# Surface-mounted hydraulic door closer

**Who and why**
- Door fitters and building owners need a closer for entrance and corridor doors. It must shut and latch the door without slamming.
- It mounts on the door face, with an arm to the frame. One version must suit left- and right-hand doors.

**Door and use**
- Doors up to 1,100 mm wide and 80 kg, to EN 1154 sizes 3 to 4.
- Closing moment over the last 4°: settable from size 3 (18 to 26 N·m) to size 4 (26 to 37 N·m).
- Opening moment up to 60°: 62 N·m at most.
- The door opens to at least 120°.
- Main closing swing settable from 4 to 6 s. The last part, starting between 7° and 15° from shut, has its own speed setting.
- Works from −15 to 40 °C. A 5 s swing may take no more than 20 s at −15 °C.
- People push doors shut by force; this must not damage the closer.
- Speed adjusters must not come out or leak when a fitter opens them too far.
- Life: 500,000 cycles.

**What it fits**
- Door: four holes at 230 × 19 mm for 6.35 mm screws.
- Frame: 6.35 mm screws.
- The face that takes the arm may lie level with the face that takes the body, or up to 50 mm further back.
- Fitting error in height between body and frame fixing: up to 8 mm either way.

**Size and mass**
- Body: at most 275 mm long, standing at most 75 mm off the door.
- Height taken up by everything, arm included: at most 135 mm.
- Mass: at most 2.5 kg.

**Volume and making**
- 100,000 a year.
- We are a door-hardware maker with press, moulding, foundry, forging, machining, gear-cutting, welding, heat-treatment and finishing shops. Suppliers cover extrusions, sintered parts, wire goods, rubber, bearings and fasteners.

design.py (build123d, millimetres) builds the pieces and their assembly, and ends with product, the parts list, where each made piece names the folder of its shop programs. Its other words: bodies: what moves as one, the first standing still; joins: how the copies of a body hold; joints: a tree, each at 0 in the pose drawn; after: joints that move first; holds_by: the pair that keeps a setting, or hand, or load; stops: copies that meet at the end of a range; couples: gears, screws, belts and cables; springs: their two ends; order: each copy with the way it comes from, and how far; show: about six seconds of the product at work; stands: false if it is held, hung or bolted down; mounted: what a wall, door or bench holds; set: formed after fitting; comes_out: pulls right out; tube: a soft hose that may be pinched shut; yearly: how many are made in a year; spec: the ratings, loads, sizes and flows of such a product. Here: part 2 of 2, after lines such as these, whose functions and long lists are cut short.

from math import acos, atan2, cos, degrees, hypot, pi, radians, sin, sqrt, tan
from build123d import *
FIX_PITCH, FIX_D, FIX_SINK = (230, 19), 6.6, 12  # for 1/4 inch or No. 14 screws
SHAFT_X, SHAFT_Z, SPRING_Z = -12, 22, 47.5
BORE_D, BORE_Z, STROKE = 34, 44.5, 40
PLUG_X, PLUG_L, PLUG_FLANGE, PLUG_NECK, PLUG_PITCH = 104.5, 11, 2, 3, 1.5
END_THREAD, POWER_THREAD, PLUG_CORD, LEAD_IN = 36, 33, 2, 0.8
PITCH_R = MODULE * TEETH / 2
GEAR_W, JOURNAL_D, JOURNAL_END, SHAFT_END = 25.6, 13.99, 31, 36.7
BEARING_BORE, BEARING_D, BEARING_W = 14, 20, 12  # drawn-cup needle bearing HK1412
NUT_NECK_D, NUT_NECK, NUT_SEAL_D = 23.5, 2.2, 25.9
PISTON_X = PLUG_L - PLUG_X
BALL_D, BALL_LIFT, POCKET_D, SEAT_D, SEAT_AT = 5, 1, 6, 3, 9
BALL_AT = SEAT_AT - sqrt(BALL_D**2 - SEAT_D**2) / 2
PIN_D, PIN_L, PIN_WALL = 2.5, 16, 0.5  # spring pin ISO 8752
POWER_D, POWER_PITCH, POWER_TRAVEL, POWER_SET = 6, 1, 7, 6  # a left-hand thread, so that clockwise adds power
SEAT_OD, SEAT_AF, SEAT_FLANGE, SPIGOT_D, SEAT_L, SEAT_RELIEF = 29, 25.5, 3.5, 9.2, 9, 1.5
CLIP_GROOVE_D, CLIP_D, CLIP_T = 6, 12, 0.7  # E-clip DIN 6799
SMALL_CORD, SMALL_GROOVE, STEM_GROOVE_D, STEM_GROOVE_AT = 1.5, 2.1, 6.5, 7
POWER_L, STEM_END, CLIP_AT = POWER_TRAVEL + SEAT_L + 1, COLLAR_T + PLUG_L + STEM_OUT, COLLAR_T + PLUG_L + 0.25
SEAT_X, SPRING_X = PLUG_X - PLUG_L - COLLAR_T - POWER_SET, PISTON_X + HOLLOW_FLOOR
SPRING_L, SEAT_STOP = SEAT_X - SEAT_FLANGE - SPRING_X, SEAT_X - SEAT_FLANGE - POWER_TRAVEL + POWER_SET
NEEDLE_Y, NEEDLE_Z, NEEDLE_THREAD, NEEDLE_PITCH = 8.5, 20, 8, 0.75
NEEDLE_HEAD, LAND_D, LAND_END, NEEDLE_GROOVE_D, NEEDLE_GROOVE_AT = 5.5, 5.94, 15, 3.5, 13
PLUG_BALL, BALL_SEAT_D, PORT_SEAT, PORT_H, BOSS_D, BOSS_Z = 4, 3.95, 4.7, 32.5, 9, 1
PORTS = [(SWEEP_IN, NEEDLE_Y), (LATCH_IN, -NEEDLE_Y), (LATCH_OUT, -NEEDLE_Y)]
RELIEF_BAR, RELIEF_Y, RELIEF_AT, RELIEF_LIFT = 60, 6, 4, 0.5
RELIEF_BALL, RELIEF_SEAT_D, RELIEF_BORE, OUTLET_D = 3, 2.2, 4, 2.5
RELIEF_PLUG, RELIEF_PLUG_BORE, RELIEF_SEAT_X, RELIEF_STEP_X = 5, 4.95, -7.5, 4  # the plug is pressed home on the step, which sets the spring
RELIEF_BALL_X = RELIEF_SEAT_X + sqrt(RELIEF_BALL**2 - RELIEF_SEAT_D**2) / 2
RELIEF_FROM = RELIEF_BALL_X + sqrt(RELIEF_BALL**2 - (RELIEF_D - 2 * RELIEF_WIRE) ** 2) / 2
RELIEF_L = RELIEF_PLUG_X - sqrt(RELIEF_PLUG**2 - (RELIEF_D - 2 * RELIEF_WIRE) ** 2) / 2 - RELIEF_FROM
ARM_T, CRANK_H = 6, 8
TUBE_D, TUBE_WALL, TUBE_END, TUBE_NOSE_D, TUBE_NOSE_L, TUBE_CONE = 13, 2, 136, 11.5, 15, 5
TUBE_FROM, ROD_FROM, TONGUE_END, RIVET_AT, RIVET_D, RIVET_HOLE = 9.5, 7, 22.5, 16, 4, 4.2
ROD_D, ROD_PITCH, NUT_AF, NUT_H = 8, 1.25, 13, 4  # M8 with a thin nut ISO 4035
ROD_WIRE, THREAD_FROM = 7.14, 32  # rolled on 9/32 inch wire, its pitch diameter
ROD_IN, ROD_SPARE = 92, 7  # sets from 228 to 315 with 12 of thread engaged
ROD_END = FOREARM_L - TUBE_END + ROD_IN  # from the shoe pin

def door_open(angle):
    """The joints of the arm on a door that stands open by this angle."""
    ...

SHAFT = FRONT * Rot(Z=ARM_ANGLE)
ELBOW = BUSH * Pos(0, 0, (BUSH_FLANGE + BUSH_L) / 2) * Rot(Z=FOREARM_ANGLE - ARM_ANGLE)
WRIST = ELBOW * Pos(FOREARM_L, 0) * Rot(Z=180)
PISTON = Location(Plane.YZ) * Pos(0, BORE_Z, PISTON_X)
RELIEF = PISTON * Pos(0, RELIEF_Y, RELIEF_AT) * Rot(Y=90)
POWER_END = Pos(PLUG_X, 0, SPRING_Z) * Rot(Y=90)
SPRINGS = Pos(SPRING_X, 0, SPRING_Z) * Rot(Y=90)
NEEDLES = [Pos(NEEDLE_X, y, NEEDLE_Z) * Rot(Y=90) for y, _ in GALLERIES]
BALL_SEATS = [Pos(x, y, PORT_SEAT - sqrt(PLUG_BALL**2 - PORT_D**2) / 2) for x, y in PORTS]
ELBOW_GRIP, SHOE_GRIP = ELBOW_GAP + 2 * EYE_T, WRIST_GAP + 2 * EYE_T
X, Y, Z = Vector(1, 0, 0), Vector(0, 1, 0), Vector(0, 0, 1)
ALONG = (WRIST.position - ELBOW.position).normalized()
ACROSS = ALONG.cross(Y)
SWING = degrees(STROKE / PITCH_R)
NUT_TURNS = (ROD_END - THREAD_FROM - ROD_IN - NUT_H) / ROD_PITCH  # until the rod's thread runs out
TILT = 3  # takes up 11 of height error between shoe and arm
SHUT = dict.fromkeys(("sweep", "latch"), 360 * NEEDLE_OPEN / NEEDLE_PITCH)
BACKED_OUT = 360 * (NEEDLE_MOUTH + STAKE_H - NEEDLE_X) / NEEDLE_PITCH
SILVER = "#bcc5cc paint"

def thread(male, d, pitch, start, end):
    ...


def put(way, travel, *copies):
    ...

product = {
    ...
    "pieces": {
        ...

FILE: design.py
        "End plug": {"folder": "end_plug", "material": "aluminium 6061-T6", "finish": "aluminium",
                     "threads": [thread(True, END_THREAD, PLUG_PITCH, [0, 0, -PLUG_L], [0, 0, -PLUG_FLANGE - PLUG_NECK])]},
        "Power plug": {"folder": "power_plug", "material": "aluminium 6061-T6", "finish": "aluminium",
                       "threads": [thread(True, POWER_THREAD, PLUG_PITCH, [0, 0, -PLUG_L], [0, 0, -PLUG_FLANGE - PLUG_NECK])]},

        "Power screw": {"folder": "power_screw", "material": "bolt steel 23MnB4", "finish": "zinc steel",
                        "threads": [thread(True, POWER_D, POWER_PITCH, [0, 0, -POWER_L], [0, 0, 0])]},
        "Spring seat": {"folder": "spring_seat", "material": "cold-heading steel C10C", "finish": "steel",
                        "threads": [thread(False, POWER_D, POWER_PITCH, [0, 0, SEAT_RELIEF], [0, 0, SEAT_L])]},
        "Outer spring": {"folder": "outer_spring", "material": "spring steel", "finish": "steel"},
        "Inner spring": {"folder": "inner_spring", "material": "spring steel", "finish": "steel"},
        "Relief spring": {"folder": "relief_spring", "material": "spring steel", "finish": "steel"},
        "Valve needle": {"folder": "valve_needle", "material": "brass C360", "finish": "brass",
                         "threads": [thread(True, NEEDLE_THREAD, NEEDLE_PITCH, [0, 0, 0], [0, 0, NEEDLE_HEAD])]},
        "Shaft cap": {"folder": "shaft_cap", "material": "PP", "finish": "#bcc5cc plastic"},
        "Main arm": {"folder": "main_arm", "material": "steel C45", "finish": SILVER},
        "Elbow bush": {"folder": "elbow_bush", "material": "cold-heading steel C10C", "finish": "zinc steel"},
        "Elbow eye": {"folder": "elbow_eye", "material": "steel DC01", "finish": SILVER},
        "Shoe eye": {"folder": "shoe_eye", "material": "steel DC01", "finish": SILVER},
        "Forearm tube": {"folder": "forearm_tube", "material": "mild steel S235", "finish": SILVER},
        "Tube nose": {"folder": "tube_nose", "material": "cold-heading steel C10C", "finish": SILVER,
                      "threads": [thread(False, ROD_D, ROD_PITCH, [0, 0, TUBE_CONE + TUBE_NOSE_L], [0, 0, TUBE_CONE])]},
        "Forearm rod": {"folder": "forearm_rod", "material": "mild steel S235", "finish": "zinc steel",
                        "threads": [thread(True, ROD_D, ROD_PITCH, [ROD_END, 0, 0], [THREAD_FROM, 0, 0])]},
        "Shoe": {"folder": "shoe", "material": "steel DC01", "finish": SILVER},
        "Shoe pin": {"folder": "shoe_pin", "material": "cold-heading steel C10C", "finish": "zinc steel", "set": True},
        "Passage plug": {"bought": f"BALL {PLUG_BALL}"},
        "Check ball": {"bought": f"BALL {BALL_D}"},
        "Relief ball": {"bought": f"BALL {RELIEF_BALL}"},
        "Relief plug": {"bought": f"BALL {RELIEF_PLUG}"},
        "Ball pin": {"bought": f"slotted spring pin ISO 8752 {PIN_D}x{PIN_L}", "material": "spring steel", "finish": "steel", "grams": 0.4},
        "Thrust washer": {"bought": "hardened shim washer 14x22x1", "material": "spring steel", "finish": "steel", "grams": 1.8},
        "Needle bearing": {"bought": "drawn-cup needle bearing HK1412 14x20x12", "material": "bearing steel 100Cr6", "finish": "steel", "grams": 10.5},
        "Shaft O-ring": {"bought": f"ORING {BEARING_BORE}x{PLUG_CORD}", "material": "rubber NBR"},
        "Nut O-ring": {"bought": f"ORING {NUT_NECK_D}x{SMALL_CORD}", "material": "rubber NBR"},
        "End plug O-ring": {"bought": f"ORING {END_THREAD - 2}x{PLUG_CORD}", "material": "rubber NBR"},
        "Power plug O-ring": {"bought": f"ORING {POWER_THREAD - 2}x{PLUG_CORD}", "material": "rubber NBR"},
        "Needle O-ring": {"bought": f"ORING {NEEDLE_GROOVE_D}x{SMALL_CORD}", "material": "rubber NBR"},
        "Stem O-ring": {"bought": f"ORING {STEM_GROOVE_D}x{SMALL_CORD}", "material": "rubber NBR"},
        "Stem clip": {"bought": f"DIN6799 {CLIP_GROOVE_D}"},
        "Washer": {"bought": "large washer ISO 7093 6.4x18x1.6", "material": "steel", "finish": "zinc steel", "grams": 2.8},
        "Lock washer": {"bought": "serrated lock washer DIN 6798 A 6.4x11x0.7", "material": "spring steel", "finish": "zinc steel", "grams": 0.3},
        "Arm screw": {"bought": "ISO7045 M6x10", "finish": "zinc steel"},
        "Elbow screw": {"bought": "ISO7045 M6x30", "finish": "zinc steel"},
        "Elbow rivet": {"bought": f"RIVET {RIVET_D}x{ELBOW_GRIP:g}", "finish": "zinc steel"},
        "Shoe rivet": {"bought": f"RIVET {RIVET_D}x{SHOE_GRIP:g}", "finish": "zinc steel"},
        "Locknut": {"bought": "ISO4035 M8", "finish": "zinc steel"},
    },
    "bodies": {
        "housing": ["Housing-1"],
        "shaft": ["Pinion shaft-1", "Washer-1", "Lock washer-1", "Arm screw-1"],
        "arm": ["Main arm-1", "Elbow bush-1", "Washer-2", "Lock washer-2", "Elbow screw-1"],
        "piston": ["Piston-1", "Ball pin-1", "Relief plug-1"],
        "check ball": ["Check ball-1"],
        "relief ball": ["Relief ball-1"],
        "sweep needle": ["Valve needle-1", "Needle O-ring-1"],
        "latch needle": ["Valve needle-2", "Needle O-ring-2"],
        "power screw": ["Power screw-1", "Stem O-ring-1", "Stem clip-1"],
        "spring seat": ["Spring seat-1"],
        "elbow eye": ["Elbow eye-1", "Elbow rivet-1"],
        "tube": ["Forearm tube-1", "Tube nose-1"],
        "rod": ["Forearm rod-1"],
        "locknut": ["Locknut-1"],
        "shoe eye": ["Shoe eye-1", "Shoe rivet-1"],
        "shoe": ["Shoe-1", "Shoe pin-1"],
    },
    "joins": [
        *[[f"Passage plug-{k + 1}", "Housing-1", "press"] for k in range(len(BALL_SEATS))],
        *[[f"Needle bearing-{k}", f"Bearing nut-{k}", "press"] for k in (1, 2)],
        ["Ball pin-1", "Piston-1", "press"],
        ["Relief plug-1", "Piston-1", "press"],
        ["Tube nose-1", "Forearm tube-1", "weld"],
        ["Shaft cap-1", "Bearing nut-2", "snap"],
        ["Shoe pin-1", "Shoe-1", "stake"],
    ],

    "joints": [
        {"name": "swing", "type": "hinge", "on": "housing", "moves": "shaft", "at": SHAFT.position, "axis": Y, "range": [0, SWING]},
        # Until the fitter puts in the arm screw, the arm slides off its square, to be set for the hand of the door
        {"name": "hub", "type": "slide", "on": "shaft", "moves": "arm", "at": SHAFT.position - Y * JOURNAL_END, "axis": -Y, "range": [0, ARM_T], "comes_out": True},
        {"name": "piston", "type": "slide", "on": "housing", "moves": "piston", "at": PISTON.position, "axis": X, "range": [0, STROKE]},
        {"name": "check", "type": "slide", "on": "piston", "moves": "check ball", "at": PISTON.position + X * BALL_AT, "axis": -X, "range": [0, BALL_LIFT], "holds_by": "load"},
        {"name": "relief", "type": "slide", "on": "piston", "moves": "relief ball", "at": RELIEF.position + Y * RELIEF_BALL_X, "axis": Y, "range": [0, RELIEF_LIFT], "holds_by": "load"},
        *[{"name": name, "type": "screw", "on": "housing", "moves": f"{name} needle", "at": NEEDLES[k].position, "axis": X, "pitch": NEEDLE_PITCH,
           "range": [BACKED_OUT, SHUT[name]], "holds_by": [f"Needle O-ring-{k + 1}", "Housing-1"]} for k, name in enumerate(("sweep", "latch"))],
        {"name": "power", "type": "hinge", "on": "housing", "moves": "power screw", "at": POWER_END.position, "axis": -X,
         "range": [-360 * POWER_SET / POWER_PITCH, 360 * (POWER_TRAVEL - POWER_SET) / POWER_PITCH], "holds_by": ["Power screw-1", "Power plug-1"]},
        {"name": "seat", "type": "slide", "on": "housing", "moves": "spring seat", "at": [SEAT_X, 0, SPRING_Z], "axis": -X, "range": [-POWER_SET, POWER_TRAVEL - POWER_SET]},
        {"name": "elbow", "type": "hinge", "on": "arm", "moves": "elbow eye", "at": ELBOW.position, "axis": Y, "holds_by": "load"},
        {"name": "elbow tilt", "type": "hinge", "on": "elbow eye", "moves": "tube", "at": ELBOW.position + ALONG * RIVET_AT, "axis": ACROSS, "range": [-TILT, TILT], "holds_by": "load"},
        {"name": "length", "type": "screw", "on": "tube", "moves": "rod", "at": ELBOW.position + ALONG * TUBE_END, "axis": -ALONG, "pitch": ROD_PITCH,
         "range": [-360 * (ROD_IN + TUBE_NOSE_L) / ROD_PITCH, 360 * ROD_SPARE / ROD_PITCH], "after": {"lock": 360 * NUT_TURNS}, "comes_out": True, "holds_by": ["Locknut-1", "Tube nose-1"]},
        {"name": "lock", "type": "screw", "on": "rod", "moves": "locknut", "at": ELBOW.position + ALONG * TUBE_END, "axis": ALONG, "pitch": ROD_PITCH,
         "range": [0, 360 * NUT_TURNS]},
        {"name": "shoe tilt", "type": "hinge", "on": "rod", "moves": "shoe eye", "at": WRIST.position - ALONG * RIVET_AT, "axis": ACROSS, "range": [-TILT, TILT], "holds_by": "load"},
        {"name": "shoe", "type": "hinge", "on": "shoe eye", "moves": "shoe", "at": WRIST.position, "axis": Y, "range": [-146, 68], "holds_by": "load"},
    ],
    "stops": [
        {"joint": "hub", "at": 0, "between": ["Main arm-1", "Pinion shaft-1"]},
        *[{"joint": name, "at": at, "between": [f"Valve needle-{k + 1}", "Housing-1"]} for k, name in enumerate(SHUT) for at in (BACKED_OUT, SHUT[name])],
        {"joint": "piston", "at": 0, "between": ["Piston-1", "End plug-1"]},
        {"joint": "piston", "at": STROKE, "between": ["Piston-1", "Housing-1"]},
        {"joint": "check", "at": 0, "between": ["Check ball-1", "Piston-1"]},
        {"joint": "check", "at": BALL_LIFT, "between": ["Check ball-1", "Ball pin-1"]},
        {"joint": "relief", "at": 0, "between": ["Relief ball-1", "Piston-1"]},
        {"joint": "seat", "at": -POWER_SET, "between": ["Spring seat-1", "Power screw-1"]},
        {"joint": "seat", "at": POWER_TRAVEL - POWER_SET, "between": ["Spring seat-1", "Housing-1"]},
    ],
    "couples": [
        {"follows": "piston", "drive": "swing", "ratio": radians(PITCH_R), "between": ["Piston-1", "Pinion shaft-1"]},
        {"follows": "seat", "drive": "power", "ratio": POWER_PITCH / 360, "left": True, "between": ["Spring seat-1", "Power screw-1"]},
    ],
    "springs": [
        *[{"copy": name, "from": ["piston", SPRINGS.position], "to": ["spring seat", SPRINGS.position + X * SPRING_L]} for name in ("Outer spring-1", "Inner spring-1")],
        {"copy": "Relief spring-1", "from": ["relief ball", RELIEF.position + Y * RELIEF_FROM], "to": ["piston", RELIEF.position + Y * (RELIEF_FROM + RELIEF_L)]},
    ],
    "order": [
        {"put": ["Housing-1"]},
        put(-Z, 10, *[f"Passage plug-{k + 1}" for k in range(len(PORTS))]),
        # The spring end is closed first, with no load on the plug, and the seat is guided on to its flat through the empty bore
        {"group": "power plug", "steps": [
            {"put": ["Power screw-1"]}, put(X, 12, "Stem O-ring-1"), put(-X, 20, "Spring seat-1"),
            put(X, 20, "Power plug-1"), put(Z, 30, "Stem clip-1"), put(-X, 30, "Power plug O-ring-1")]},
        put(X, 55, "@power plug"),
        put(-X, 210, "Outer spring-1"), put(-X, 210, "Inner spring-1"),
        {"group": "piston", "steps": [{"put": ["Piston-1"]}, put(-X, 15, "Check ball-1"), put(Y, 30, "Ball pin-1"),
                                      put(Y, 25, "Relief ball-1"), put(Y, 25, "Relief spring-1"), put(Y, 15, "Relief plug-1")]},
        # A jig presses the piston to its place of rest, rack down, and the pinion goes in with its flats square to the body
        put(-X, 135, "@piston"),
        put(-Y, 65, "Pinion shaft-1"),
        *[step for k, way in ((1, -Y), (2, Y)) for step in (
            put(way, 30, f"Thrust washer-{k}"),
            {"group": f"nut {k}", "steps": [{"put": [f"Bearing nut-{k}"]}, put(-way, 20, f"Shaft O-ring-{k}"), put(-way, 15, f"Needle bearing-{k}"), put(-way, 10, f"Nut O-ring-{k}")]},
            put(way, 30, f"@nut {k}"))],
        # A key on the shaft then holds the piston back while the end plug goes in
        {"group": "end plug", "steps": [{"put": ["End plug-1"]}, put(X, 12, "End plug O-ring-1")]},
        put(-X, 35, "@end plug"),
        # The body is filled and bled through the needles' bores with all-weather oil, ISO VG 32 of viscosity index 150,
        # leaving a twentieth of air for warm days; the oil is left out
        *[step for k in (1, 2) for step in (
            {"group": f"needle {k}", "steps": [{"put": [f"Valve needle-{k}"]}, put(X, 22, f"Needle O-ring-{k}")]},
            put(-X, 55, f"@needle {k}"))],
        put(Y, 10, "Washer-1"), put(Y, 10, "Lock washer-1"), put(Y, 15, "Arm screw-1"), put(Y, 25, "Shaft cap-1"),
        put(-Y, 15, "Main arm-1"),
        {"group": "tube", "steps": [{"put": ["Forearm tube-1"]}, put(ALONG, 10, "Tube nose-1")]},
        {"group": "forearm", "steps": [
            {"put": ["Forearm rod-1"]}, put(ALONG, 25, "Shoe eye-1"), put(ACROSS, 20, "Shoe rivet-1"), put(-Z, 40, "Shoe-1"), put(-Y, 30, "Shoe pin-1"),
            put(-ALONG, 100, "Locknut-1"), put(-ALONG, 100, "@tube"), put(-ALONG, 25, "Elbow eye-1"), put(ACROSS, 20, "Elbow rivet-1")]},
        put(-Y, 10, "Elbow bush-1"), put(-Y, 30, "@forearm"), put(-Y, 10, "Washer-2"), put(-Y, 10, "Lock washer-2"), put(-Y, 35, "Elbow screw-1"),
    ],
    "show": [{"move": {**door_open(angle), "check": ball}, "seconds": seconds}
             for angle, ball, seconds in ((0, 0, 0.8), (30, BALL_LIFT, 0.5), (100, BALL_LIFT, 1), (45, 0, 1.5), (10, 0, 1.6), (0, 0, 0.6))],
    "spec": {
        "mates": [["Housing-1", f"holes {FIX_PITCH[0]}x{FIX_PITCH[1]}"]],
        "work": [{"drive": "swing", "by": "arm", "out": "piston", "travel": STROKE}],
        "loads": [{"joint": "swing", "newton_metres": 45}, {"in": "Housing-1", "bar": RELIEF_BAR}],
        "flows": [{"of": "oil", "bar": RELIEF_BAR, "in": [PISTON_X + 4, 0, BORE_Z + 15], "out": [PLUG_X - PLUG_L - 1, 0, SPRING_Z + 12],
                   "open": {**SHUT, "swing": swing, valve: lift}, "shut": {**SHUT, "swing": swing}}
                  for valve, lift, swing in (("sweep", BACKED_OUT, 120), ("latch", BACKED_OUT, 20), ("check", BALL_LIFT, 120), ("relief", RELIEF_LIFT, 120))]},
    "stands": False,
    "mounted": ["Housing-1"],
}
